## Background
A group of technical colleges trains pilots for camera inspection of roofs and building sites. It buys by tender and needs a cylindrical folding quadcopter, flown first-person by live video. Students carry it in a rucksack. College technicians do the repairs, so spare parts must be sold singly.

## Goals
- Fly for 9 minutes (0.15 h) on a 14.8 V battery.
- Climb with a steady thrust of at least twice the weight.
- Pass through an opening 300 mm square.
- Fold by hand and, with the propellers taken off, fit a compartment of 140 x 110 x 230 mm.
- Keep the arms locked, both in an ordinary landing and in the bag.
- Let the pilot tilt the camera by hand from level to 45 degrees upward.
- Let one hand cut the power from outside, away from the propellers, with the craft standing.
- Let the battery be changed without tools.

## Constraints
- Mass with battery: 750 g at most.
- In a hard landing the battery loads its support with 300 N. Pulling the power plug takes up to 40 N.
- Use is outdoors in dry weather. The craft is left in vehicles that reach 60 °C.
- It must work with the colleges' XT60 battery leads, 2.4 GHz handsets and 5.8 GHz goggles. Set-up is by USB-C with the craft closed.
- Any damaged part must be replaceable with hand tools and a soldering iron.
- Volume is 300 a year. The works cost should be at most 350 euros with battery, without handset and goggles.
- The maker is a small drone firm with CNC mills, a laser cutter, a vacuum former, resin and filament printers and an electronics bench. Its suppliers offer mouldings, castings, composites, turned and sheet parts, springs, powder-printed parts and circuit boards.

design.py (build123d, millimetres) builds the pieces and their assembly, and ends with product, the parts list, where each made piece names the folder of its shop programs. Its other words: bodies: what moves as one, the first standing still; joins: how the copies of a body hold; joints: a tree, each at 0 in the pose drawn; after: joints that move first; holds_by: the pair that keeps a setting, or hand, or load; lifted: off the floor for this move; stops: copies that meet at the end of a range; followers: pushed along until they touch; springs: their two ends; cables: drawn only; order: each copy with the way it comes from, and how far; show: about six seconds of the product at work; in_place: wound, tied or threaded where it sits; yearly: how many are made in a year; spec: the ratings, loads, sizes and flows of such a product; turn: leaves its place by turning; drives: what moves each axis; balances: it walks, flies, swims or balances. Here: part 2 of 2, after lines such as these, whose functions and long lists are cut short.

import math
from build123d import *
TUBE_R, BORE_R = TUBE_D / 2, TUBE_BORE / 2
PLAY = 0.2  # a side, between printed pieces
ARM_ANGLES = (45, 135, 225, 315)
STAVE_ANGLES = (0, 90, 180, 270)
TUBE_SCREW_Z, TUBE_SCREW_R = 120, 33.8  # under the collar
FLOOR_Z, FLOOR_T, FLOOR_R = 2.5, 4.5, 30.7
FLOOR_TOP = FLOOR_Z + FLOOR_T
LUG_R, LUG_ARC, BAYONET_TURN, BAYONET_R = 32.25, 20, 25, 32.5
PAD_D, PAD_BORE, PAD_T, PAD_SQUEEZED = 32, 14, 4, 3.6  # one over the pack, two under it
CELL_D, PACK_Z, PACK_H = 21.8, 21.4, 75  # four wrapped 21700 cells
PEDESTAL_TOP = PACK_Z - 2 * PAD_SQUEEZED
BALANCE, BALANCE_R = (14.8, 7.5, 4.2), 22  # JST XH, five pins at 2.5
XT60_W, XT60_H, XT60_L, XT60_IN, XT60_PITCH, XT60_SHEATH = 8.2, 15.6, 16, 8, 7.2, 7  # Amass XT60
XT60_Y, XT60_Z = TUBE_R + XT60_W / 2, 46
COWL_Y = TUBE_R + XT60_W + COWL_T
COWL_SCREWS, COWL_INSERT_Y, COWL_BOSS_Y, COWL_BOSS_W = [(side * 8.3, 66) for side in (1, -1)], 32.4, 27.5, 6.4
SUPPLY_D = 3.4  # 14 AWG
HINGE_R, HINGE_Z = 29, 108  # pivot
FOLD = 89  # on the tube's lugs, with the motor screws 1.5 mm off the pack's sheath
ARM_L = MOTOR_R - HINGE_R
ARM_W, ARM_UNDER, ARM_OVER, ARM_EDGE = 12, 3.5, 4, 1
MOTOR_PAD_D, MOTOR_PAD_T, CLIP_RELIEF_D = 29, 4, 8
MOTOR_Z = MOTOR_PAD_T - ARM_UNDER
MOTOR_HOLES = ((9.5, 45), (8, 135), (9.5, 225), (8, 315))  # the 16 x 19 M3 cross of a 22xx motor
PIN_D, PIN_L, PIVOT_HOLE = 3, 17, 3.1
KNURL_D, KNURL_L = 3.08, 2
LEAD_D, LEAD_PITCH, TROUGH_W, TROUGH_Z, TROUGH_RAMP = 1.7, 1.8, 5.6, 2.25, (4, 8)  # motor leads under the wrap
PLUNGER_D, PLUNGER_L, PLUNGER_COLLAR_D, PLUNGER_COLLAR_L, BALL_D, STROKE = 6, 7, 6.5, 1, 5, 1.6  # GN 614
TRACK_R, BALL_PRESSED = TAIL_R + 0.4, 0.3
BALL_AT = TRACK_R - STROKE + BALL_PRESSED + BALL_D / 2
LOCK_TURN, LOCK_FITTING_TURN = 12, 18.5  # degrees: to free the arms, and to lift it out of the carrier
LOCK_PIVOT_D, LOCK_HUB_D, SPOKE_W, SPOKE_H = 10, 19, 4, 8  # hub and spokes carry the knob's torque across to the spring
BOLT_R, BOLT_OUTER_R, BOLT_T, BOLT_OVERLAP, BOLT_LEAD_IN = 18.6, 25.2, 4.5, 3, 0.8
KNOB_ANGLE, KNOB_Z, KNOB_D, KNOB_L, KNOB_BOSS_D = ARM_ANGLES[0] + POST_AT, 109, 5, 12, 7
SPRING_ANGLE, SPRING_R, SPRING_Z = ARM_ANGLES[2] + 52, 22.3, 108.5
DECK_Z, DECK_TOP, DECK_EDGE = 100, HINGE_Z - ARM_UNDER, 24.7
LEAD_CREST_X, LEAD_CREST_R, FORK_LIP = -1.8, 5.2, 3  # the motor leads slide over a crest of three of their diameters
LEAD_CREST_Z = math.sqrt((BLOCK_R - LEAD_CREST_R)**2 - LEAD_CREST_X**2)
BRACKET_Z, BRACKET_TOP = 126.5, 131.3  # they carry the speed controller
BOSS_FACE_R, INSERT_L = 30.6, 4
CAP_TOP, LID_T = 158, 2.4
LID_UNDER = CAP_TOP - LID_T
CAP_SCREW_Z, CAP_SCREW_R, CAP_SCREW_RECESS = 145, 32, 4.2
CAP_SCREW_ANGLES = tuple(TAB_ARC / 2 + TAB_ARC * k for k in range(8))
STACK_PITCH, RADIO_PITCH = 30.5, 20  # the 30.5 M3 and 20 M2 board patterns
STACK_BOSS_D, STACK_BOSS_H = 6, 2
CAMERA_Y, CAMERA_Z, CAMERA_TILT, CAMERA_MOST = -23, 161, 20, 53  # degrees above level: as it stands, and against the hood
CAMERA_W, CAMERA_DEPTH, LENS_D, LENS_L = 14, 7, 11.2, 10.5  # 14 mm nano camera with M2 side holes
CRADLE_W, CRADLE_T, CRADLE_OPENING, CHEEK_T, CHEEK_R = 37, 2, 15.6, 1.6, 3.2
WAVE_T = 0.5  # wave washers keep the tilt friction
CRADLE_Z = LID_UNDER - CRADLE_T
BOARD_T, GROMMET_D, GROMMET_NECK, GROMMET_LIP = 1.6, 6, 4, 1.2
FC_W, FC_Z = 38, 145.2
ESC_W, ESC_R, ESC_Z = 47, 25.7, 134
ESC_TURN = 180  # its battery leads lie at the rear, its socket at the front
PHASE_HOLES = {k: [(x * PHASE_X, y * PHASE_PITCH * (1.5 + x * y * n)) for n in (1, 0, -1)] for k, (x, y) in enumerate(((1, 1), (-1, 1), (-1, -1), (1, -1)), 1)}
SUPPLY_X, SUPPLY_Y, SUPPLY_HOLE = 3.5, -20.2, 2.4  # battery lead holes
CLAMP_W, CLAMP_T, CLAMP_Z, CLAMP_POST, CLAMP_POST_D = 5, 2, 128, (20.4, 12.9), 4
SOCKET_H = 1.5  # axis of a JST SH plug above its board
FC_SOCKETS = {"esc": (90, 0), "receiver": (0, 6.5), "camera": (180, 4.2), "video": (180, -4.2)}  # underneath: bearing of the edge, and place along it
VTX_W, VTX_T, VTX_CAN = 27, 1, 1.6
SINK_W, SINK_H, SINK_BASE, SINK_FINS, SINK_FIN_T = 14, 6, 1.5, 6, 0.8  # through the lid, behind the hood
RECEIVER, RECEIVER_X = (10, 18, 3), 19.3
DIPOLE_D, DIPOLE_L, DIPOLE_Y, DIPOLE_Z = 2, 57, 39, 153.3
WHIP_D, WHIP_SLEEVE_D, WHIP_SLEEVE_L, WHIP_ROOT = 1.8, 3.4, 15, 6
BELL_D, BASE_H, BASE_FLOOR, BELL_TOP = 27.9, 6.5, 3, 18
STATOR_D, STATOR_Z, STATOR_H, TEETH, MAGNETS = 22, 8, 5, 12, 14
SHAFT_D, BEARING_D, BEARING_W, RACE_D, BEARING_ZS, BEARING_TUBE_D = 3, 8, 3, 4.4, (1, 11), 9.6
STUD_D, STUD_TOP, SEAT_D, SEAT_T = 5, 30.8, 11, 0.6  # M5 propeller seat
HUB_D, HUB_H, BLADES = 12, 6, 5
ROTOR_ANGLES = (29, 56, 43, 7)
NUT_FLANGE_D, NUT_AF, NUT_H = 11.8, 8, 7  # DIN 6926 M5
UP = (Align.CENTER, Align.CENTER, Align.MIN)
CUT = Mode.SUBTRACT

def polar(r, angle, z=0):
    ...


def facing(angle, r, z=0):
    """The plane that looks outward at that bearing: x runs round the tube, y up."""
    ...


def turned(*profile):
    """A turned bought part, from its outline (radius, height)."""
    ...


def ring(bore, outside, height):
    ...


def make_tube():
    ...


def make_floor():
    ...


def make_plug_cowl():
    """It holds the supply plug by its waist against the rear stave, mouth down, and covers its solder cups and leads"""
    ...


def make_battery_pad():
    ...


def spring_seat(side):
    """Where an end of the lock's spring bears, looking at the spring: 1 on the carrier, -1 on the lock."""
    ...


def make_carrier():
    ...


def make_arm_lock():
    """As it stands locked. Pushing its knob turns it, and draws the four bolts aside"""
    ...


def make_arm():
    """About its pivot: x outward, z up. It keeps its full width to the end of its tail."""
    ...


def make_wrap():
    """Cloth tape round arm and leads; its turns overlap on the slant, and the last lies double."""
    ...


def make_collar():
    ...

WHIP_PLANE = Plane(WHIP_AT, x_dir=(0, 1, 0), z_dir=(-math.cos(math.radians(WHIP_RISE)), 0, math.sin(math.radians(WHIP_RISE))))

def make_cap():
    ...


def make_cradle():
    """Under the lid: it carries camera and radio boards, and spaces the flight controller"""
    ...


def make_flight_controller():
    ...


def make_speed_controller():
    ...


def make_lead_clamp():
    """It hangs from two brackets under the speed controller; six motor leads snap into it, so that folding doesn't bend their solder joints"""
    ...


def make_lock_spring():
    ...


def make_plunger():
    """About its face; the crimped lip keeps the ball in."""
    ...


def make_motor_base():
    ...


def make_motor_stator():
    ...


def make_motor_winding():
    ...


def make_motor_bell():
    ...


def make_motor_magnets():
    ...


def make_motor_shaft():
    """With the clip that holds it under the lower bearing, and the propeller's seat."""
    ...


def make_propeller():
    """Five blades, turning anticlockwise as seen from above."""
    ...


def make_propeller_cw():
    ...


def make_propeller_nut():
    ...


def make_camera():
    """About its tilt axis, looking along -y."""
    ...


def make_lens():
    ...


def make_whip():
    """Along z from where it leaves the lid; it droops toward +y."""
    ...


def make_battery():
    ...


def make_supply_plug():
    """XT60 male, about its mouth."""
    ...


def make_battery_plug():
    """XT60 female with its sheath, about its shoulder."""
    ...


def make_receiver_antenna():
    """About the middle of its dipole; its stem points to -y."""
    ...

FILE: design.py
def make_heat_sink():
    with BuildPart() as sink:
        Box(SINK_W, SINK_W, SINK_BASE, align=UP)
        with GridLocations((SINK_W - SINK_FIN_T) / (SINK_FINS - 1), 0, SINK_FINS, 1):
            Box(SINK_FIN_T, SINK_W, SINK_H, align=UP)
    return sink.part


def make_block(size):
    with BuildPart() as block:
        Box(*size, align=UP)
    return block.part


def make_video_transmitter():
    with BuildPart() as vtx:
        with BuildSketch():
            RectangleRounded(VTX_W, VTX_W, (VTX_W - RADIO_PITCH) / 2)
            with GridLocations(RADIO_PITCH, RADIO_PITCH, 2, 2):
                Circle(1.1, mode=CUT)
        extrude(amount=VTX_T)
        Box(CRADLE_OPENING - 1, CRADLE_OPENING + 3, VTX_T + VTX_CAN, align=UP)
    return vtx.part


def make_grommet():
    r, neck, top = GROMMET_D / 2, GROMMET_NECK / 2, BOARD_T + GROMMET_LIP
    return turned((1.5, -GROMMET_LIP), (r, -GROMMET_LIP), (r, 0), (neck, 0), (neck, BOARD_T), (r, BOARD_T), (r, top), (1.5, top))


def make_cap_screw(d, length):
    """ISO 4762"""
    head, key = {2: (3.8, 1.5), 3: (5.5, 2.5)}[d]
    with BuildPart() as screw:
        add(turned((0, -length), (0.38 * d, -length), (d / 2, 0.12 * d - length), (d / 2, 0), (head / 2, 0), (head / 2, 0.9 * d), (head / 2 - 0.08 * d, d), (0, d)))
        with BuildSketch(Plane.XY.offset(d)):
            RegularPolygon(key / 2, 6, major_radius=False)
        extrude(amount=-0.55 * d, mode=CUT)
    return screw.part


def make_button_screw():
    """ISO 7380 M3x10"""
    with BuildPart() as screw:
        add(turned((0, -10), (1.15, -10), (1.5, -9.64), (1.5, 0), (2.85, 0), (2.85, 0.25), (2.6, 0.66), (1.9, 1.3), (1.2, 1.65), (0, 1.65)))
        with BuildSketch(Plane.XY.offset(1.65)):
            RegularPolygon(1, 6, major_radius=False)
        extrude(amount=-1.1, mode=CUT)
    return screw.part


def make_countersunk_screw():
    """ISO 10642 M3x8"""
    with BuildPart() as screw:
        add(turned((0, -8), (1.2, -8), (1.5, -7.7), (1.5, -1.86), (3.36, 0), (0, 0)))
        with BuildSketch():
            RegularPolygon(1, 6, major_radius=False)
        extrude(amount=-1.3, mode=CUT)
    return screw.part


def make_nut(d, af, height):
    with BuildPart() as nut:
        with BuildSketch():
            RegularPolygon(af / 2, 6, major_radius=False)
        extrude(amount=height)
        Hole(d / 2)
    return nut.part


def make_insert(d):
    return turned((d / 2, -INSERT_L), (d / 2 + 0.5, -INSERT_L), (d / 2 + 0.5, 0), (d / 2, 0))


def make_ball():
    with BuildPart() as ball:
        Sphere(BALL_D / 2)
    return ball.part


# Places
ARMS = [Location(polar(HINGE_R, a, HINGE_Z), (0, 0, a)) for a in ARM_ANGLES]
FOLDED_PADS = [Plane(arm * Rot(0, FOLD, 0) * Pos(ARM_L, 0, -ARM_UNDER)) for arm in ARMS]
MOTORS = [arm * Pos(ARM_L, 0, MOTOR_Z) for arm in ARMS]
ROTORS = [Location(motor.position, (0, 0, a)) for motor, a in zip(MOTORS, ROTOR_ANGLES)]
CAMERA = Location((0, CAMERA_Y, CAMERA_Z), (-CAMERA_TILT, 0, 0))
STACK = GridLocations(STACK_PITCH, STACK_PITCH, 2, 2).locations
RADIO = GridLocations(RADIO_PITCH, RADIO_PITCH, 2, 2).locations
XT60 = Plane((0, XT60_Y, XT60_Z), x_dir=(0, -1, 0), z_dir=(1, 0, 0)).location
BALANCE_PLUG = Location(polar(BALANCE_R, ARM_ANGLES[1], FLOOR_TOP), (0, 0, ARM_ANGLES[1]))
KNOB = facing(KNOB_ANGLE, BOLT_OUTER_R, KNOB_Z).location
COWL = [Plane((x, COWL_Y, z), z_dir=(0, 1, 0)).location for x, z in COWL_SCREWS]
WHIP = WHIP_PLANE.location
FLIP = Rot(180, 0, 0)

if __name__ == "__main__":
    arm, wrap, plunger, ball, pad = make_arm(), make_wrap(), make_plunger(), make_ball(), make_battery_pad()
    base, stator, winding, bell, magnets, shaft = make_motor_base(), make_motor_stator(), make_motor_winding(), make_motor_bell(), make_motor_magnets(), make_motor_shaft()
    outer_race, inner_race = ring(RACE_D + 0.2, BEARING_D, BEARING_W), ring(SHAFT_D, RACE_D, BEARING_W)
    propeller, propeller_cw, propeller_nut = make_propeller(), make_propeller_cw(), make_propeller_nut()
    pin = turned((0, 0), (KNURL_D / 2, 0), (KNURL_D / 2, KNURL_L), (PIN_D / 2, KNURL_L + 0.2), (PIN_D / 2, PIN_L - 0.3), (1.2, PIN_L), (0, PIN_L))
    wave_washer, grommet, clamp = ring(2.2, 5, WAVE_T), make_grommet(), make_lead_clamp()
    m3x8, m3x16, m3x20, m2x5, m2x6, m2x8, m2x16 = (make_cap_screw(*size) for size in ((3, 8), (3, 16), (3, 20), (2, 5), (2, 6), (2, 8), (2, 16)))
    tube_screw, button_screw, m3_insert, m2_insert = make_countersunk_screw(), make_button_screw(), make_insert(3), make_insert(2)
    m2_nut, m3_nut = make_nut(2, 4, 1.6), make_nut(3, 5.5, 2.4)
    assembly = Compound(children=[
        make_tube(),  # Tube-1
        make_carrier(),  # Hinge carrier-1
        make_collar(),  # Collar-1
        make_cap(),  # Cap-1
        make_cradle(),  # Camera cradle-1
        Pos(0, 0, FLOOR_Z) * make_floor(),  # Battery floor-1
        *[Pos(0, 0, z) * pad for z in (PEDESTAL_TOP, DECK_Z - PAD_T, PEDESTAL_TOP + PAD_T)],  # Battery pad
        Pos(0, 0, PACK_Z) * make_battery(),  # Battery-1
        XT60 * make_supply_plug(),  # Supply plug-1
        XT60 * make_battery_plug(),  # Battery plug-1
        BALANCE_PLUG * make_block(BALANCE),  # Balance plug-1
        make_plug_cowl(),  # Plug cowl-1
        *[at * Pos(0, 0, COWL_INSERT_Y - COWL_Y) * m2_insert for at in COWL],  # Cowl insert
        *[at * m2x16 for at in COWL],  # Cowl screw
        *[facing(a, BOSS_FACE_R, TUBE_SCREW_Z).location * m3_insert for a in STAVE_ANGLES],  # Insert M3
        *[facing(a, TUBE_SCREW_R - 0.04, TUBE_SCREW_Z).location * tube_screw for a in STAVE_ANGLES],  # Tube screw
        *[facing(a, BOSS_FACE_R, CAP_SCREW_Z).location * m2_insert for a in CAP_SCREW_ANGLES],  # Insert M2
        *[facing(a, CAP_SCREW_R, CAP_SCREW_Z).location * m2x6 for a in CAP_SCREW_ANGLES],  # Cap screw
        *[at * arm for at in ARMS],  # Arm
        *[at * wrap for at in ARMS],  # Arm wrap
        *[at * Pos(0, PIN_L / 2, 0) * Rot(90, 0, 0) * pin for at in ARMS],  # Pivot pin
        *[at * Pos(-TRACK_R, 0, 0) * Rot(0, 90, 0) * plunger for at in ARMS],  # Detent housing
        *[at * Pos(-BALL_AT, 0, 0) * ball for at in ARMS],  # Detent ball
        make_arm_lock(),  # Arm lock-1
        spring_seat(1).location * make_lock_spring(),  # Lock spring-1
        KNOB * m3_insert,  # Knob insert-1
        KNOB * ring(3.2, KNOB_D, KNOB_L),  # Knob sleeve-1
        KNOB * Pos(0, 0, KNOB_L) * m3x16,  # Knob screw-1
        *[at * base for at in MOTORS],  # Motor base
        *[at * stator for at in MOTORS],  # Motor stator
        *[at * winding for at in MOTORS],  # Motor winding
        *[at * Pos(0, 0, z) * outer_race for at in MOTORS for z in BEARING_ZS],  # Motor bearing outer
        *[at * Pos(0, 0, z) * inner_race for at in ROTORS for z in BEARING_ZS],  # Motor bearing inner
        *[at * bell for at in ROTORS],  # Motor bell
        *[at * magnets for at in ROTORS],  # Motor magnets
        *[at * shaft for at in ROTORS],  # Motor shaft
        *[at * Pos(polar(r, a, -MOTOR_PAD_T)) * FLIP * m3x8 for at in MOTORS for r, a in MOTOR_HOLES],  # Motor screw
        *[at * Pos(0, 0, BELL_TOP) * propeller for at in ROTORS[0::2]],  # Propeller CCW
        *[at * Pos(0, 0, BELL_TOP) * propeller_cw for at in ROTORS[1::2]],  # Propeller CW
        *[at * Pos(0, 0, BELL_TOP + HUB_H) * propeller_nut for at in ROTORS[:3]],  # Propeller nut
        ROTORS[3] * Pos(0, 0, BELL_TOP + HUB_H) * propeller_nut,  # Dark propeller nut-1
        CAMERA * make_camera(),  # Camera-1
        CAMERA * Rot(90, 0, 0) * Pos(0, 0, LENS_L - 1.5) * make_lens(),  # Camera lens-1
        *[CAMERA * facing(a, CAMERA_W / 2 + CHEEK_T).location * wave_washer for a in (0, 180)],  # Tilt washer
        *[CAMERA * facing(a, CAMERA_W / 2 + CHEEK_T + WAVE_T).location * m2x5 for a in (0, 180)],  # Camera screw
        Pos(0, 0, CRADLE_Z - VTX_T) * make_video_transmitter(),  # Video transmitter-1
        Pos(0, 0, CRADLE_Z + VTX_CAN) * make_heat_sink(),  # Heat sink-1
        *[at * Pos(0, 0, CAP_TOP) * m2x8 for at in RADIO],  # Radio screw
        *[at * Pos(0, 0, CRADLE_Z - VTX_T) * FLIP * m2_nut for at in RADIO],  # Radio nut
        Pos(RECEIVER_X, 0, CRADLE_Z - RECEIVER[2]) * make_block(RECEIVER),  # Receiver-1
        Pos(0, DIPOLE_Y, DIPOLE_Z) * make_receiver_antenna(),  # Receiver antenna-1
        WHIP * make_whip(),  # Whip antenna-1
        Pos(0, 0, FC_Z) * make_flight_controller(),  # Flight controller-1
        Location((0, 0, ESC_Z), (0, 0, ESC_TURN)) * make_speed_controller(),  # Speed controller-1
        *[at * Pos(0, 0, z) * grommet for z in (FC_Z, ESC_Z) for at in STACK],  # Grommet
        *[at * Pos(0, 0, CAP_TOP + STACK_BOSS_H) * m3x20 for at in STACK],  # Stack screw
        *[at * Pos(0, 0, FC_Z - GROMMET_LIP) * FLIP * m3_nut for at in STACK],  # Stack nut
        *[Rot(0, 0, a) * clamp for a in (0, 180)],  # Lead clamp
        *[at * Pos(0, 0, BRACKET_TOP) * m3_insert for at in STACK],  # Stack insert
        *[at * Pos(0, 0, ESC_Z + BOARD_T + GROMMET_LIP) * button_screw for at in STACK],  # Controller screw
    ])

MOTOR = "brushless outrunner motor RS2205 2300 rpm/V 14.8 V 25 A"
PLUNGER = "press-fit ball plunger 6 x 7, acetal ball 5 mm, sprung 6.5 to 13 N over 1.6 mm"
CAM = "FPV nano camera 14 mm 5 V"
BLACK = "#1b1b1d plastic"
FOUR = (1, 2, 3, 4)


def xyz(place, *point):
    """A point of a placed piece, in the product's frame."""
    return [round(v, 3) for v in (place * Pos(*point)).position] if point else [round(v, 3) for v in place]


def way(place, *direction):
    return xyz((place * Pos(*direction)).position - place.position)


def copies(name, *numbers):
    return [f"{name}-{n}" for n in numbers]


def thread(male, d, pitch, start, end):
    return {"male": male, "d": d, "pitch": pitch, "from": list(start), "to": list(end)}


def fixed_motor(k):
    return [f"Motor base-{k}", f"Motor stator-{k}", f"Motor winding-{k}", *copies("Motor bearing outer", 2 * k - 1, 2 * k)]


def turning_motor(k):
    return [f"Motor bell-{k}", f"Motor magnets-{k}", f"Motor shaft-{k}", *copies("Motor bearing inner", 2 * k - 1, 2 * k)]


PROPELLERS = {1: "Propeller CCW-1", 2: "Propeller CW-1", 3: "Propeller CCW-2", 4: "Propeller CW-2"}
PROPELLER_NUTS = {1: "Propeller nut-1", 2: "Propeller nut-2", 3: "Propeller nut-3", 4: "Dark propeller nut-1"}
EACH_ARM = list(zip(FOUR, ARMS))
ABOVE, BELOW = [0, 0, 1], [0, 0, -1]
NUT = {"bought": "DIN 6926 M5 flanged nylon lock nut", "material": "steel", "grams": 1.6, "threads": [thread(False, 5, 0.8, (0, 0, 0), (0, 0, NUT_H))]}

RED, DARK, YELLOW, WHITE = "#b5121b rubber", "black rubber", "yellow rubber", "white rubber"


def cable(d, finish, *through):
    return {"d": d, "finish": finish, "through": [[body, xyz(Vector(at)), xyz(Vector(toward).normalized())] for body, at, toward in through]}


# Each motor lead's free loop in the hub, which gives the 9 mm that folding draws: points and headings about the arm's pivot, y toward its holes
LEAD_LOOPS = ((((-11.5, 1, 14), (-0.5, -0.1, -0.3)), ((-16, 7.5, 8.5), (0.2, 1, 0)), ((-8.5, 11.5, 13), (0.6, -0.5, 0.7))),
              (((-10, -1.5, 14.5), (-0.9, -0.2, -0.5)), ((-18, 6, 6.5), (0, 1, 0)), ((-13, 12.5, 12.5), (0.7, -0.1, 0.7))),
              (((-10.5, -4, 15), (-0.9, -0.3, -0.4)), ((-20, 3, 6.5), (0, 1, 0.1)), ((-16, 11.5, 12), (0.6, 0.5, 0.7))))


def motor_lead(k, n):
    """From the motor along the trough, up between the fork's ears, over the crest and round its loop, through the clamp to its hole."""
    arm, hole = ARMS[k - 1], Vector(*PHASE_HOLES[k][n], ESC_Z)
    near = (arm.inverse() * Pos(hole)).position
    side = math.copysign(1, near.Y)
    y, z, bend, crest = LEAD_PITCH * (n - 1), TROUGH_Z + LEAD_D / 2 + 0.05, 3.05 * LEAD_D, LEAD_CREST_R + LEAD_D / 2 + 0.05
    lean = math.asin((LEAD_CREST_Z - z - bend) / (bend + crest))
    c, s = math.cos(lean), math.sin(lean)
    path = ((f"arm {k}", (ARM_L - BELL_D / 2 + 1.5, y, z), (-1, 0, 0)), (f"arm {k}", (LEAD_CREST_X + (crest + bend) * c, y, z), (-1, 0, 0)),
            ("frame", (LEAD_CREST_X + crest * c, y, LEAD_CREST_Z - crest * s), (s, 0, c)), ("frame", (LEAD_CREST_X, y, LEAD_CREST_Z + crest), (-1, 0, 0)),
            *[("frame", (at[0], side * at[1], at[2]), (to[0], side * to[1], to[2])) for at, to in LEAD_LOOPS[round(1 - side * (n - 1))]],
            ("frame", near - Vector(0, 0, ESC_Z - CLAMP_Z), ABOVE), ("frame", near, ABOVE))
    return cable(LEAD_D, DARK, *[(body, xyz(arm, *at), way(arm, *toward)) for body, at, toward in path])


def supply_lead(finish, side, *rise):
    """From the fixed plug under its cowl, in through the rear stave and up beside the knob to the speed controller."""
    return cable(SUPPLY_D, finish, *[("frame", at, toward) for at, toward in (
        (xyz(XT60, 0, -XT60_L, side * XT60_PITCH / 2), ABOVE), *rise, ((side * SUPPLY_X, -SUPPLY_Y, ESC_Z), (0.1, 0, 1)))])


def pack_lead(finish, side, *curl):
    """From the pack about three quarters round the pedestal, out by the notch in the tube's foot and up to its plug; nothing ties it to the floor."""
    return cable(SUPPLY_D, finish, *[("frame", at, toward) for at, toward in (*curl, (xyz(XT60, 0, XT60_L - XT60_IN + XT60_SHEATH, side * XT60_PITCH / 2), ABOVE))])


def harness(socket, finishes, *path):
    """Thin wires at 1 mm pitch into a keyed socket under the flight controller; each point gives the way in which they lie side by side."""
    bearing, along = FC_SOCKETS[socket]
    across = polar(1, bearing + 90)
    mouth = ("frame", polar(FC_W / 2 - 0.6, bearing, FC_Z - SOCKET_H) + across * along, -polar(1, bearing), across)
    return [cable(0.7, finish, *[(body, Vector(at) + Vector(spread) * (n - (len(finishes) - 1) / 2), toward) for body, at, toward, spread in (*path, mouth)])
            for n, finish in enumerate(finishes)]


def turn_under(socket, r):
    """The bend round the flight controller's edge, down to a socket."""
    bearing, along = FC_SOCKETS[socket]
    across = polar(1, bearing + 90)
    return [("frame", polar(FC_W / 2 + 2, bearing, FC_Z - SOCKET_H + 2 * r) + across * along, polar(1, bearing), across),
            ("frame", polar(FC_W / 2 + 2 + r, bearing, FC_Z - SOCKET_H + r) + across * along, BELOW, across),
            ("frame", polar(FC_W / 2 + 2, bearing, FC_Z - SOCKET_H) + across * along, -polar(1, bearing), across)]


def harness_loop():
    """From the speed controller's socket at the front, once round between the boards and up to the rear: some 110 mm, so that the head lifts off before it is unplugged."""
    bend, r, edge, low, across = 2.15, 8, ESC_W / 2 + 1, ESC_Z + BOARD_T + SOCKET_H, (-1, 0, 0)
    high, fall = low + 2 * bend, low + 4 * bend - FC_Z + SOCKET_H
    return [("frame", (0, 0.6 - ESC_W / 2, low), (0, -1, 0), across), ("frame", (0, -edge, low), (0, -1, 0), across),
            ("frame", (0, -edge - bend, low + bend), ABOVE, across), ("frame", (0, -edge, high), (0, 1, 0), across),
            *[("frame", polar(r, 180 - 90 * n, high - fall * n / 4) + Vector(r - 1, 0, 0), polar(1, 90 - 90 * n), polar(0.8, 180 - 90 * n)) for n in range(5)],
            ("frame", (0, FC_W / 2 + 2, high - fall), (0, 1, 0), across), ("frame", (0, FC_W / 2 + 2 + bend, high - fall + bend), ABOVE, across),
            ("frame", (0, FC_W / 2 + 2, FC_Z - SOCKET_H), (0, -1, 0), across)]


# Electrics
# Rails: 14.8 V, 40 A from the pack through the XT60 (60 A) and 14 AWG leads to the speed controller's planes, with no fuse that could stop the motors in flight,
#   and 0.2 A of it on through a 1 A fuse and the harness;
#   3.3 V, 0.1 A from the speed controller's converter for its four processors and the current amplifier;
#   5 V, 2 A from the flight controller's converter for camera, video transmitter and receiver;
# Motors 1 to 4: channels 1 to 4 of the speed controller (six 30 V FETs each, 10 A steady, 25 A peak), three 20 AWG leads each;
#   no brake or encoder, the back-EMF gives the rotor's angle. Throttle signals and the shunt's reading go by the eight-wire harness.
# The four share the pack's 40 A: 10 A and 3.9 N each in a full climb (2.3 times the weight); 25 A and 7 N are one motor's, in a manoeuvre.
# Sensors: motion sensor and barometer on the flight controller; the camera by three wires to its overlay chip, and on by four to the transmitter.
# Limits: the flight controller runs INAV, which reads the shunt (25 mV an ampere) and throttles back at limit_cont_current = 400, that is 40 A;
#   it warns at 3.2 V a cell, and keeps the video at 25 mW until armed. Nothing cuts off a flat pack, since that would drop the craft.
# Stop: the radio's disarm switch or loss of signal (receiver, four wires to UART 1) stops all channels;
#   one hand pulls the pack's XT60 down out of the rear stave's, 80 mm below the propellers, with the craft standing and shut.
CABLES = [
    *[motor_lead(k, n) for k in FOUR for n in range(3)],
    supply_lead(RED, -1, ((-3, 37, 70.5), (0.1, -0.3, 1)), ((-4, 28.5, 89), (-0.3, -0.2, 0.9)), ((-9, 27, 106), (0, -0.1, 1)), ((-8, 23, 119.5), (0.3, -0.4, 1))),
    supply_lead(DARK, 1, ((3, 36.5, 71.5), (-0.1, -0.3, 1)), ((0, 28.8, 90.5), (-0.5, -0.1, 1)), ((-5.5, 28, 106.5), (0.1, -0.2, 1.2)), ((-4, 23, 120), (0.5, -0.5, 0.9))),
    pack_lead(RED, -1, ((-22, 3, PACK_Z), (0.1, -0.8, -0.8)), ((-13.5, -15.5, 10.5), (0.7, -0.6, -0.2)), ((-0.5, -22, 9), (1, -0.2, 0)), ((20.5, -1.5, 9), (-0.1, 1, 0)),
              ((8, 16.5, 9), (-0.9, 0.6, 0)), ((-1.5, 30, 9.5), (-0.2, 1, 0.3)), ((-3.5, 38, 20.5), ABOVE)),
    pack_lead(DARK, 1, ((-20, -6, PACK_Z), (0.4, -0.8, -0.7)), ((1, -22.5, 12.5), (1, 0, 0)), ((22.5, 1, 15), (-0.1, 1, 0)),
              ((12.5, 19, 10.5), (-0.8, 0.5, -0.4)), ((2.5, 30, 10), (-0.3, 0.9, 0.4)), ((2.5, 38, 21.5), (0.2, 0.1, 1.1))),
    cable(2.5, DARK, ("frame", xyz(BALANCE_PLUG, 0, BALANCE[1] / 2, BALANCE[2] / 2), way(BALANCE_PLUG, 0, 1, 0)),
          ("frame", (-23.7, 7.4, 17), ABOVE), ("frame", (-22.8, 6.8, PACK_Z), (0.4, -0.25, 1))),
    *harness("esc", (RED, DARK, YELLOW, DARK, WHITE, WHITE, WHITE, WHITE)[::-1], *harness_loop()),
    *harness("camera", (YELLOW, DARK, RED), ("camera", xyz(CAMERA, 0, CAMERA_DEPTH / 2, 0), way(CAMERA, 0, 1, 0), (-1, 0, 0)),
             ("frame", (0, -17.4, LID_UNDER), BELOW, (-1, 0, 0)), ("frame", (0, -17.2, CRADLE_Z), (0, 0.2, -1), (-1, 0, 0)),
             ("frame", (-2, -12, 151), (-0.5, 1, -0.1), (-0.9, -0.45, 0)), ("frame", (-10, -4.2, 149.8), (-1, 0, -0.1), (0, -1, 0)), *turn_under("camera", 2.5)),
    *harness("video", (WHITE, YELLOW, DARK, RED), ("frame", (-11, 4.2, CRADLE_Z - VTX_T), BELOW, (0, -1, 0)), ("frame", (-14, 4.2, 149.5), (-1, 0, -0.1), (0, -1, 0)), *turn_under("video", 2.5)),
    *harness("receiver", (WHITE, YELLOW, DARK, RED), ("frame", (RECEIVER_X - 1, 6.5, CRADLE_Z - RECEIVER[2]), (1, 0, -0.8), (0, 1, 0)), *turn_under("receiver", 2.5)[1:]),
    cable(1.1, DARK, ("frame", xyz(WHIP, 0, 0, -WHIP_ROOT), way(WHIP, 0, 0, -1)), ("frame", (5.5, 17, 149.5), (0, -1, 0)), ("frame", (5.5, 10, CRADLE_Z - VTX_T), (0, -1, 1))),
    cable(1.1, DARK, ("frame", (RECEIVER_X + 2, RECEIVER[1] / 2, CRADLE_Z - 1.6), (0, 1, 0)), ("frame", (15.5, 22, CRADLE_Z - 1.6), (-1, 0.6, 0)),
          ("frame", (4, 26.6, DIPOLE_Z), (-1, 0.05, 0)), ("frame", (0, BORE_R + PLAY, DIPOLE_Z), (0, 1, 0))),
]

product = {
    "name": "Cylindrical folding FPV quadcopter",
    "yearly": 300,
    "pieces": {
        "Tube": {"folder": "tube", "material": "ABS", "finish": BLACK},
        "Collar": {"folder": "collar", "material": "ABS", "finish": BLACK},
        "Cap": {"folder": "cap", "material": "ABS", "finish": BLACK},
        "Arm": {"folder": "arm", "material": "ABS", "finish": BLACK},
        "Battery floor": {"folder": "floor", "material": "ABS", "finish": BLACK},
        "Plug cowl": {"folder": "cowl", "material": "ABS", "finish": BLACK},
        "Hinge carrier": {"folder": "carrier", "material": "PA12", "finish": BLACK},
        "Arm lock": {"folder": "lock", "material": "PA12", "finish": BLACK},
        "Camera cradle": {"folder": "cradle", "material": "PA12", "finish": BLACK},

        "Lead clamp": {"folder": "lead_clamp", "material": "PA12", "finish": BLACK},
        "Battery pad": {"folder": "pad", "material": "foam", "finish": "black foam"},
        "Lock spring": {"folder": "spring", "material": "spring steel", "finish": "steel"},
        "Flight controller": {"folder": "flight_controller", "material": "FR4", "finish": "black plastic"},  # both boards: black solder mask
        "Speed controller": {"folder": "speed_controller", "material": "FR4", "finish": "black plastic"},
        "Motor base": {"bought": MOTOR, "material": "aluminium", "finish": "#c01826 paint", "grams": 4.5,
                       "threads": [thread(False, 3, 0.5, polar(r, a), polar(r, a, BASE_FLOOR)) for r, a in MOTOR_HOLES]},
        "Motor stator": {"bought": MOTOR, "material": "steel", "finish": "steel", "grams": 7},
        "Motor winding": {"bought": MOTOR, "material": "copper", "finish": "#7c2418 paint", "grams": 5},
        "Motor bearing outer": {"bought": MOTOR, "material": "steel", "finish": "steel", "grams": 0.5},
        "Motor bearing inner": {"bought": MOTOR, "material": "steel", "finish": "steel", "grams": 0.2},
        "Motor bell": {"bought": MOTOR, "material": "aluminium", "finish": "#141416 paint", "grams": 5.5},
        "Motor magnets": {"bought": MOTOR, "material": "steel", "finish": "nickel", "grams": 4},
        "Motor shaft": {"bought": MOTOR, "material": "steel", "finish": "steel", "grams": 2,
                        "threads": [thread(True, 5, 0.8, (0, 0, STUD_TOP), (0, 0, STUD_TOP - 7.5))]},
        "Propeller CCW": {"bought": "propeller 4 x 4 inch, five blades, anticlockwise, 5 mm bore", "material": "PC", "finish": "#b8a49c plastic", "grams": 3.8},
        "Propeller CW": {"bought": "propeller 4 x 4 inch, five blades, clockwise, 5 mm bore", "material": "PC", "finish": "#b8a49c plastic", "grams": 3.8},
        "Propeller nut": {**NUT, "finish": "zinc steel"},
        "Dark propeller nut": {**NUT, "finish": "blackened steel"},
        "Arm wrap": {"bought": "adhesive cloth harness tape 19 mm", "material": "fabric", "finish": "#222224 fabric", "grams": 0.6},
        "Battery": {"bought": "lithium-ion battery pack 4S1P 21700, 14.8 V 4.2 Ah 40 A, with balance lead, in a polycarbonate sheath", "finish": "#3c3c40 plastic", "grams": 286},
        "Supply plug": {"bought": "XT60 male connector 60 A", "material": "PA6", "finish": "black plastic", "grams": 3.5},
        "Battery plug": {"bought": "XT60 female connector 60 A with sheath", "material": "PA6", "finish": "black plastic", "grams": 4},
        "Balance plug": {"bought": "JST XH 5-pin connector", "material": "PA6", "finish": "black plastic", "grams": 0.5},
        "Camera": {"bought": CAM, "finish": "black plastic", "grams": 3,
                   "threads": [thread(False, 2, 0.4, (side * CAMERA_W / 2, 0, 0), (side * (CAMERA_W / 2 - 3.5), 0, 0)) for side in (1, -1)]},
        "Camera lens": {"bought": CAM, "material": "glass", "finish": "#17151c paint", "grams": 0.3},
        "Video transmitter": {"bought": "video transmitter module 5.8 GHz 200 mW, 5 V 1.5 W, 20 x 20", "finish": "black plastic", "grams": 5},
        "Receiver": {"bought": "radio receiver module 2.4 GHz, 5 V 0.3 W", "finish": "black plastic", "grams": 1},
        "Receiver antenna": {"bought": "T dipole antenna 2.4 GHz, 57 mm, with U.FL lead", "finish": "black plastic", "grams": 1.2},
        "Heat sink": {"bought": "heat sink 14 x 14 x 6 with thermal tape, 28 K/W in still air", "material": "aluminium", "finish": "#141416 paint", "grams": 1.6},
        "Whip antenna": {"bought": "coaxial whip antenna 5.8 GHz", "finish": "#2c2c30 plastic", "grams": 2},
        "Grommet": {"bought": "silicone damping grommet M3", "material": "silicone", "finish": "black rubber", "grams": 0.1},
        "Knob sleeve": {"bought": "nylon spacer 3.2 x 5 x 12", "material": "PA6", "finish": "black plastic", "grams": 0.2},
        "Pivot pin": {"bought": "hinge pin 3 x 17, one end knurled to 3.2", "material": "stainless steel 304", "finish": "steel", "grams": 0.9},
        "Tilt washer": {"bought": "light wave spring washer 2.2 x 5, 1 mm free, 20 N at 0.5 mm", "material": "spring steel", "finish": "blackened steel", "grams": 0.02},
        "Detent housing": {"bought": PLUNGER, "material": "acetal (POM)", "finish": "black plastic", "grams": 0.2},
        "Detent ball": {"bought": PLUNGER, "material": "acetal (POM)", "finish": "white plastic", "grams": 0.1},
        "Insert M3": {"bought": "INSERT M3x4"},
        "Insert M2": {"bought": "INSERT M2x4"},
        "Stack insert": {"bought": "INSERT M3x4"},
        "Knob insert": {"bought": "INSERT M3x4"},
        "Cowl insert": {"bought": "INSERT M2x4"},
        "Tube screw": {"bought": "ISO10642 M3x8", "finish": "blackened steel"},
        "Cap screw": {"bought": "ISO4762 M2x6", "finish": "blackened steel"},  # 0.05 N m at most
        "Motor screw": {"bought": "ISO4762 M3x8", "finish": "blackened steel"},  # through the base's whole thread, and 1.8 short of the winding
        "Camera screw": {"bought": "ISO4762 M2x5", "finish": "blackened steel"},
        "Radio screw": {"bought": "ISO4762 M2x8"},
        "Radio nut": {"bought": "ISO4032 M2"},
        "Stack screw": {"bought": "ISO4762 M3x20", "finish": "blackened steel"},
        "Stack nut": {"bought": "ISO4032 M3"},
        "Controller screw": {"bought": "ISO7380 M3x10"},
        "Knob screw": {"bought": "ISO4762 M3x16", "finish": "blackened steel"},
        "Cowl screw": {"bought": "ISO4762 M2x16", "finish": "blackened steel"},
    },
    "bodies": {
        "frame": ["Tube-1"],
        **{f"arm {k}": [f"Arm-{k}", f"Arm wrap-{k}", *fixed_motor(k), *copies("Motor screw", *range(4 * k - 3, 4 * k + 1))] for k in FOUR},
        **{f"ball {k}": [f"Detent ball-{k}"] for k in FOUR},
        **{f"rotor {k}": [*turning_motor(k), PROPELLERS[k], PROPELLER_NUTS[k]] for k in FOUR},
        "lock": ["Arm lock-1", "Knob insert-1", "Knob sleeve-1", "Knob screw-1"],
        "camera": ["Camera-1", "Camera lens-1", "Camera screw-1", "Camera screw-2", "Tilt washer-1", "Tilt washer-2"],
    },
    "joins": [
        *[[insert, "Hinge carrier-1", "press"] for insert in copies("Insert M3", *FOUR) + copies("Insert M2", *range(1, 9)) + copies("Stack insert", *FOUR)],
        *[[insert, "Tube-1", "press"] for insert in copies("Cowl insert", 1, 2)],
        ["Knob insert-1", "Arm lock-1", "press"],
        *[[f"{name}-{k}", "Hinge carrier-1", "press"] for name in ("Pivot pin", "Detent housing") for k in FOUR],
        *[[f"Arm wrap-{k}", f"Arm-{k}", "glue"] for k in FOUR],
        ["Battery pad-1", "Battery floor-1", "glue"],
        ["Battery pad-2", "Hinge carrier-1", "glue"],
        ["Battery pad-3", "Battery pad-1", "glue"],
        ["Battery floor-1", "Tube-1", "snap"],  # a bayonet, which the two tongues lock
        ["Battery plug-1", "Supply plug-1", "press"],  # held by the XT60's four-leaf sprung pins and pulled by hand
        ["Balance plug-1", "Battery floor-1", "rests"],  # on its short lead, shut in the bay
        ["Heat sink-1", "Video transmitter-1", "glue"],  # by its thermal tape
        ["Receiver-1", "Camera cradle-1", "glue"],  # by double-sided tape
        ["Receiver antenna-1", "Cap-1", "glue"],
        ["Whip antenna-1", "Cap-1", "glue"],
    ],
    "joints": [
        *[{"name": f"fold {k}", "type": "hinge", "on": "frame", "moves": f"arm {k}", "at": xyz(at.position), "axis": way(at, 0, 1, 0), "range": [0, FOLD],
           "after": {"lock": LOCK_TURN}, "holds_by": [f"Detent ball-{k}", f"Arm-{k}"], "lifted": True} for k, at in EACH_ARM],
        # The thumb holds the knob over while the other hand swings the arms; let go, it locks them, open or folded
        {"name": "lock", "type": "hinge", "on": "frame", "moves": "lock", "at": [0, 0, DECK_TOP + SPOKE_H / 2], "axis": ABOVE, "range": [0, LOCK_TURN]},
        *[{"name": f"detent {k}", "type": "slide", "on": "frame", "moves": f"ball {k}", "at": xyz(at, -BALL_AT, 0, 0), "axis": way(at, 1, 0, 0),
           "range": [BALL_PRESSED - STROKE, BALL_PRESSED]} for k, at in EACH_ARM],
        *[{"name": f"spin {k}", "type": "hinge", "on": f"arm {k}", "moves": f"rotor {k}", "at": xyz(at, ARM_L, 0, MOTOR_Z + STATOR_Z), "axis": ABOVE if k % 2 else BELOW} for k, at in EACH_ARM],
        {"name": "camera tilt", "type": "hinge", "on": "frame", "moves": "camera", "at": xyz(CAMERA.position), "axis": [-1, 0, 0], "range": [-CAMERA_TILT, CAMERA_MOST - CAMERA_TILT],
         "holds_by": ["Camera-1", "Camera cradle-1"]},
    ],
    "stops": [*[{"joint": f"fold {k}", "at": end, "between": [f"Arm-{k}", stop]} for k in FOUR for end, stop in ((0, "Hinge carrier-1"), (FOLD, "Tube-1"))],
              *[{"joint": "lock", "at": end, "between": ["Knob sleeve-1", "Tube-1"]} for end in (0, LOCK_TURN)]],
    "followers": [{"joint": f"detent {k}", "between": [f"Detent ball-{k}", f"Arm-{k}"], "toward": 1} for k in FOUR],
    "springs": [{"copy": "Lock spring-1", "from": ["frame", xyz(spring_seat(1).origin)], "to": ["lock", xyz(spring_seat(-1).origin)]}],
    # 2300 rpm/V is 4.15 N mm an ampere: 10 A steady, 25 A peak, 34,000 rpm unloaded
    "drives": [{"joint": f"spin {k}", "by": [f"Motor stator-{k}", f"Motor bell-{k}"], "rated": 0.04, "peak": 0.1, "speed": 204000, "brake": False} for k in FOUR],
    "balances": True,
    "cables": CABLES,
    # To change the pack: pull its plug, turn the floor out by its finger holes, and let the pack slide out
    # To change an arm: take out the cap screws, lift the head and unplug its harness; lift off the collar; take off floor, pack, cowl, knob and tube screws,
    # pass the supply plug in through its slot, draw the tube down and push out the pin; the motor stays on its leads, or is unsoldered from above
    "order": [
        *[{"group": f"arm {k}", "steps": [
            {"put": [f"Arm-{k}"]},
            {"put": fixed_motor(k) + turning_motor(k), "from": ABOVE, "travel": 20},
            {"put": copies("Motor screw", *range(4 * k - 3, 4 * k + 1)), "from": BELOW, "travel": 12},
            {"put": [f"Arm wrap-{k}"], "in_place": "wound"},
        ]} for k, at in EACH_ARM],
        {"group": "lock", "steps": [{"put": ["Arm lock-1"]}, {"put": ["Knob insert-1"], "from": way(KNOB, 0, 0, 1), "travel": 8}]},
        {"group": "hub", "steps": [
            {"put": ["Hinge carrier-1"]},
            *[{"put": [f"Insert M3-{n}"], "from": xyz(polar(1, a)), "travel": 8} for n, a in enumerate(STAVE_ANGLES, 1)],
            *[{"put": [f"Insert M2-{n}"], "from": xyz(polar(1, a)), "travel": 8} for n, a in enumerate(CAP_SCREW_ANGLES, 1)],
            {"put": copies("Stack insert", *FOUR), "from": ABOVE, "travel": 30},
            *[{"put": [f"Detent housing-{k}", f"Detent ball-{k}"], "from": way(at, 1, 0, 0), "travel": 25} for k, at in EACH_ARM],
            {"put": ["Battery pad-2"], "from": BELOW, "travel": 10},
            {"put": ["@lock"], "turn": {"at": [0, 0, 0], "axis": ABOVE, "angle": LOCK_FITTING_TURN}, "from": ABOVE, "travel": 55},
            {"put": ["Lock spring-1"], "from": xyz(polar(1, SPRING_ANGLE)), "travel": 15},  # squeezed, and let go over its two spigots
            *[step for k, at in EACH_ARM for step in (
                {"put": [f"@arm {k}"], "from": way(at, 1, 0, 0), "travel": 25},
                {"put": [f"Pivot pin-{k}"], "from": way(at, 0, 1, 0), "travel": 20})],  # pressed flush
        ]},
        {"group": "eye", "steps": [
            {"put": ["Camera cradle-1"]},
            {"put": ["Camera-1", "Camera lens-1"], "from": ABOVE, "travel": 20},
            *[{"put": [f"{name}-{n}"], "from": [side, 0, 0], "travel": 8} for n, side in ((1, 1), (2, -1)) for name in ("Tilt washer", "Camera screw")],
            {"put": ["Receiver-1"], "from": BELOW, "travel": 10},
        ]},
        *[{"group": group, "steps": [{"put": [board]}, {"put": copies("Grommet", *numbers), "from": ABOVE, "travel": 6}]}
          for group, board, numbers in (("controller", "Flight controller-1", FOUR), ("power stage", "Speed controller-1", (5, 6, 7, 8)))],
        {"group": "head", "steps": [
            {"put": ["Cap-1"]},
            {"put": ["@eye"], "path": [[0, 0, -12.5], [0, 6, 0], [0, 0, -30]]},
            {"put": ["Whip antenna-1"], "from": xyz(WHIP_PLANE.z_dir), "travel": 15},
            {"put": ["Receiver antenna-1"], "from": [0, 1, 0], "travel": 10},
            {"put": copies("Radio screw", *FOUR), "from": ABOVE, "travel": 20},
            {"put": ["Video transmitter-1"], "from": BELOW, "travel": 30},
            {"put": copies("Radio nut", *FOUR), "from": BELOW, "travel": 25},
            {"put": ["Heat sink-1"], "from": ABOVE, "travel": 20},
            {"put": copies("Stack screw", *FOUR), "from": ABOVE, "travel": 30},
            {"put": ["@controller"], "from": BELOW, "travel": 30},
            {"put": copies("Stack nut", *FOUR), "from": BELOW, "travel": 15},
        ]},
        {"group": "floor", "steps": [
            {"put": ["Battery floor-1"]},
            *[{"put": [name], "from": ABOVE, "travel": 10} for name in copies("Battery pad", 1, 3)],
            {"put": ["Balance plug-1"], "from": way(BALANCE_PLUG, 1, 0, 0), "travel": 20},
        ]},
        {"put": ["Tube-1"]},
        {"put": copies("Cowl insert", 1, 2), "from": [0, 1, 0], "travel": 8},
        {"put": ["@hub"], "from": ABOVE, "travel": 35},
        *[{"put": [f"Tube screw-{n}"], "from": xyz(polar(1, a)), "travel": 12} for n, a in enumerate(STAVE_ANGLES, 1)],
        *[{"put": [name], "from": way(KNOB, 0, 0, 1), "travel": 20} for name in ("Knob sleeve-1", "Knob screw-1")],
        # The supply plug comes with its leads, which are fed in through the slot and up through the deck
        *[{"put": names, "from": [0, 1, 0], "travel": 20} for names in (["Supply plug-1"], ["Plug cowl-1"], copies("Cowl screw", 1, 2))],
        # With the arms folded, the motor leads are snapped into the clamps. The speed controller, its harness plugged,
        # drops over the fourteen ends, which are soldered on its open top; no soldered lead goes to the head
        {"put": copies("Lead clamp", 1, 2), "from": ABOVE, "travel": 30},
        {"put": ["@power stage"], "from": ABOVE, "travel": 45},
        {"put": copies("Controller screw", *FOUR), "from": ABOVE, "travel": 30},
        {"put": ["Collar-1"], "from": ABOVE, "travel": 50},
        {"put": ["@head"], "from": ABOVE, "travel": 40},  # its one harness is plugged first
        *[{"put": [f"Cap screw-{n}"], "from": xyz(polar(1, a)), "travel": 10} for n, a in enumerate(CAP_SCREW_ANGLES, 1)],
        {"put": ["Battery-1"], "from": BELOW, "travel": 105},  # its leads are laid in the notch of the tube's foot
        {"put": ["@floor"], "turn": {"at": [0, 0, 0], "axis": ABOVE, "angle": -BAYONET_TURN}, "from": BELOW, "travel": 35},
        # The boards come flashed through their test pads. Before the propellers go on, set the 40 A limit by USB, and check shunt, motor order and failsafe
        {"put": list(PROPELLERS.values()), "from": ABOVE, "travel": 20},
        {"put": list(PROPELLER_NUTS.values()), "from": ABOVE, "travel": 12},
        {"put": ["Battery plug-1"], "from": BELOW, "travel": 12},  # last, with the craft shut and standing
    ],
    "show": [
        *[step for angle in (FOLD, 0) for step in (
            {"move": {"lock": LOCK_TURN}, "seconds": 0.2},
            {"move": {f"fold {k}": angle for k in FOUR}, "seconds": 1.1},
            {"move": {"lock": 0}, "seconds": 0.2})],
        {"move": {"camera tilt": -CAMERA_TILT}, "seconds": 0.5},
        {"move": {"camera tilt": 30 - CAMERA_TILT}, "seconds": 0.5},
        {"move": {f"spin {k}": 2160 for k in FOUR}, "seconds": 3, "steady": True},
    ],
    "spec": {
        "grams": 650,
        "volts": 14.8,
        "run_hours": 0.15,
        "loads": [*[{"on": f"Motor base-{k}", "newtons": 7, "way": ABOVE, "at": xyz(at, ARM_L, 0, MOTOR_Z + BASE_FLOOR)} for k, at in EACH_ARM],  # each arm's peak thrust
                  {"on": "Battery floor-1", "newtons": 300, "way": BELOW, "at": [0, 0, PEDESTAL_TOP]},  # the pack in a hard landing
                  {"on": "Supply plug-1", "newtons": 40, "way": BELOW, "at": xyz(XT60.position)}],  # unplugging
    },
}
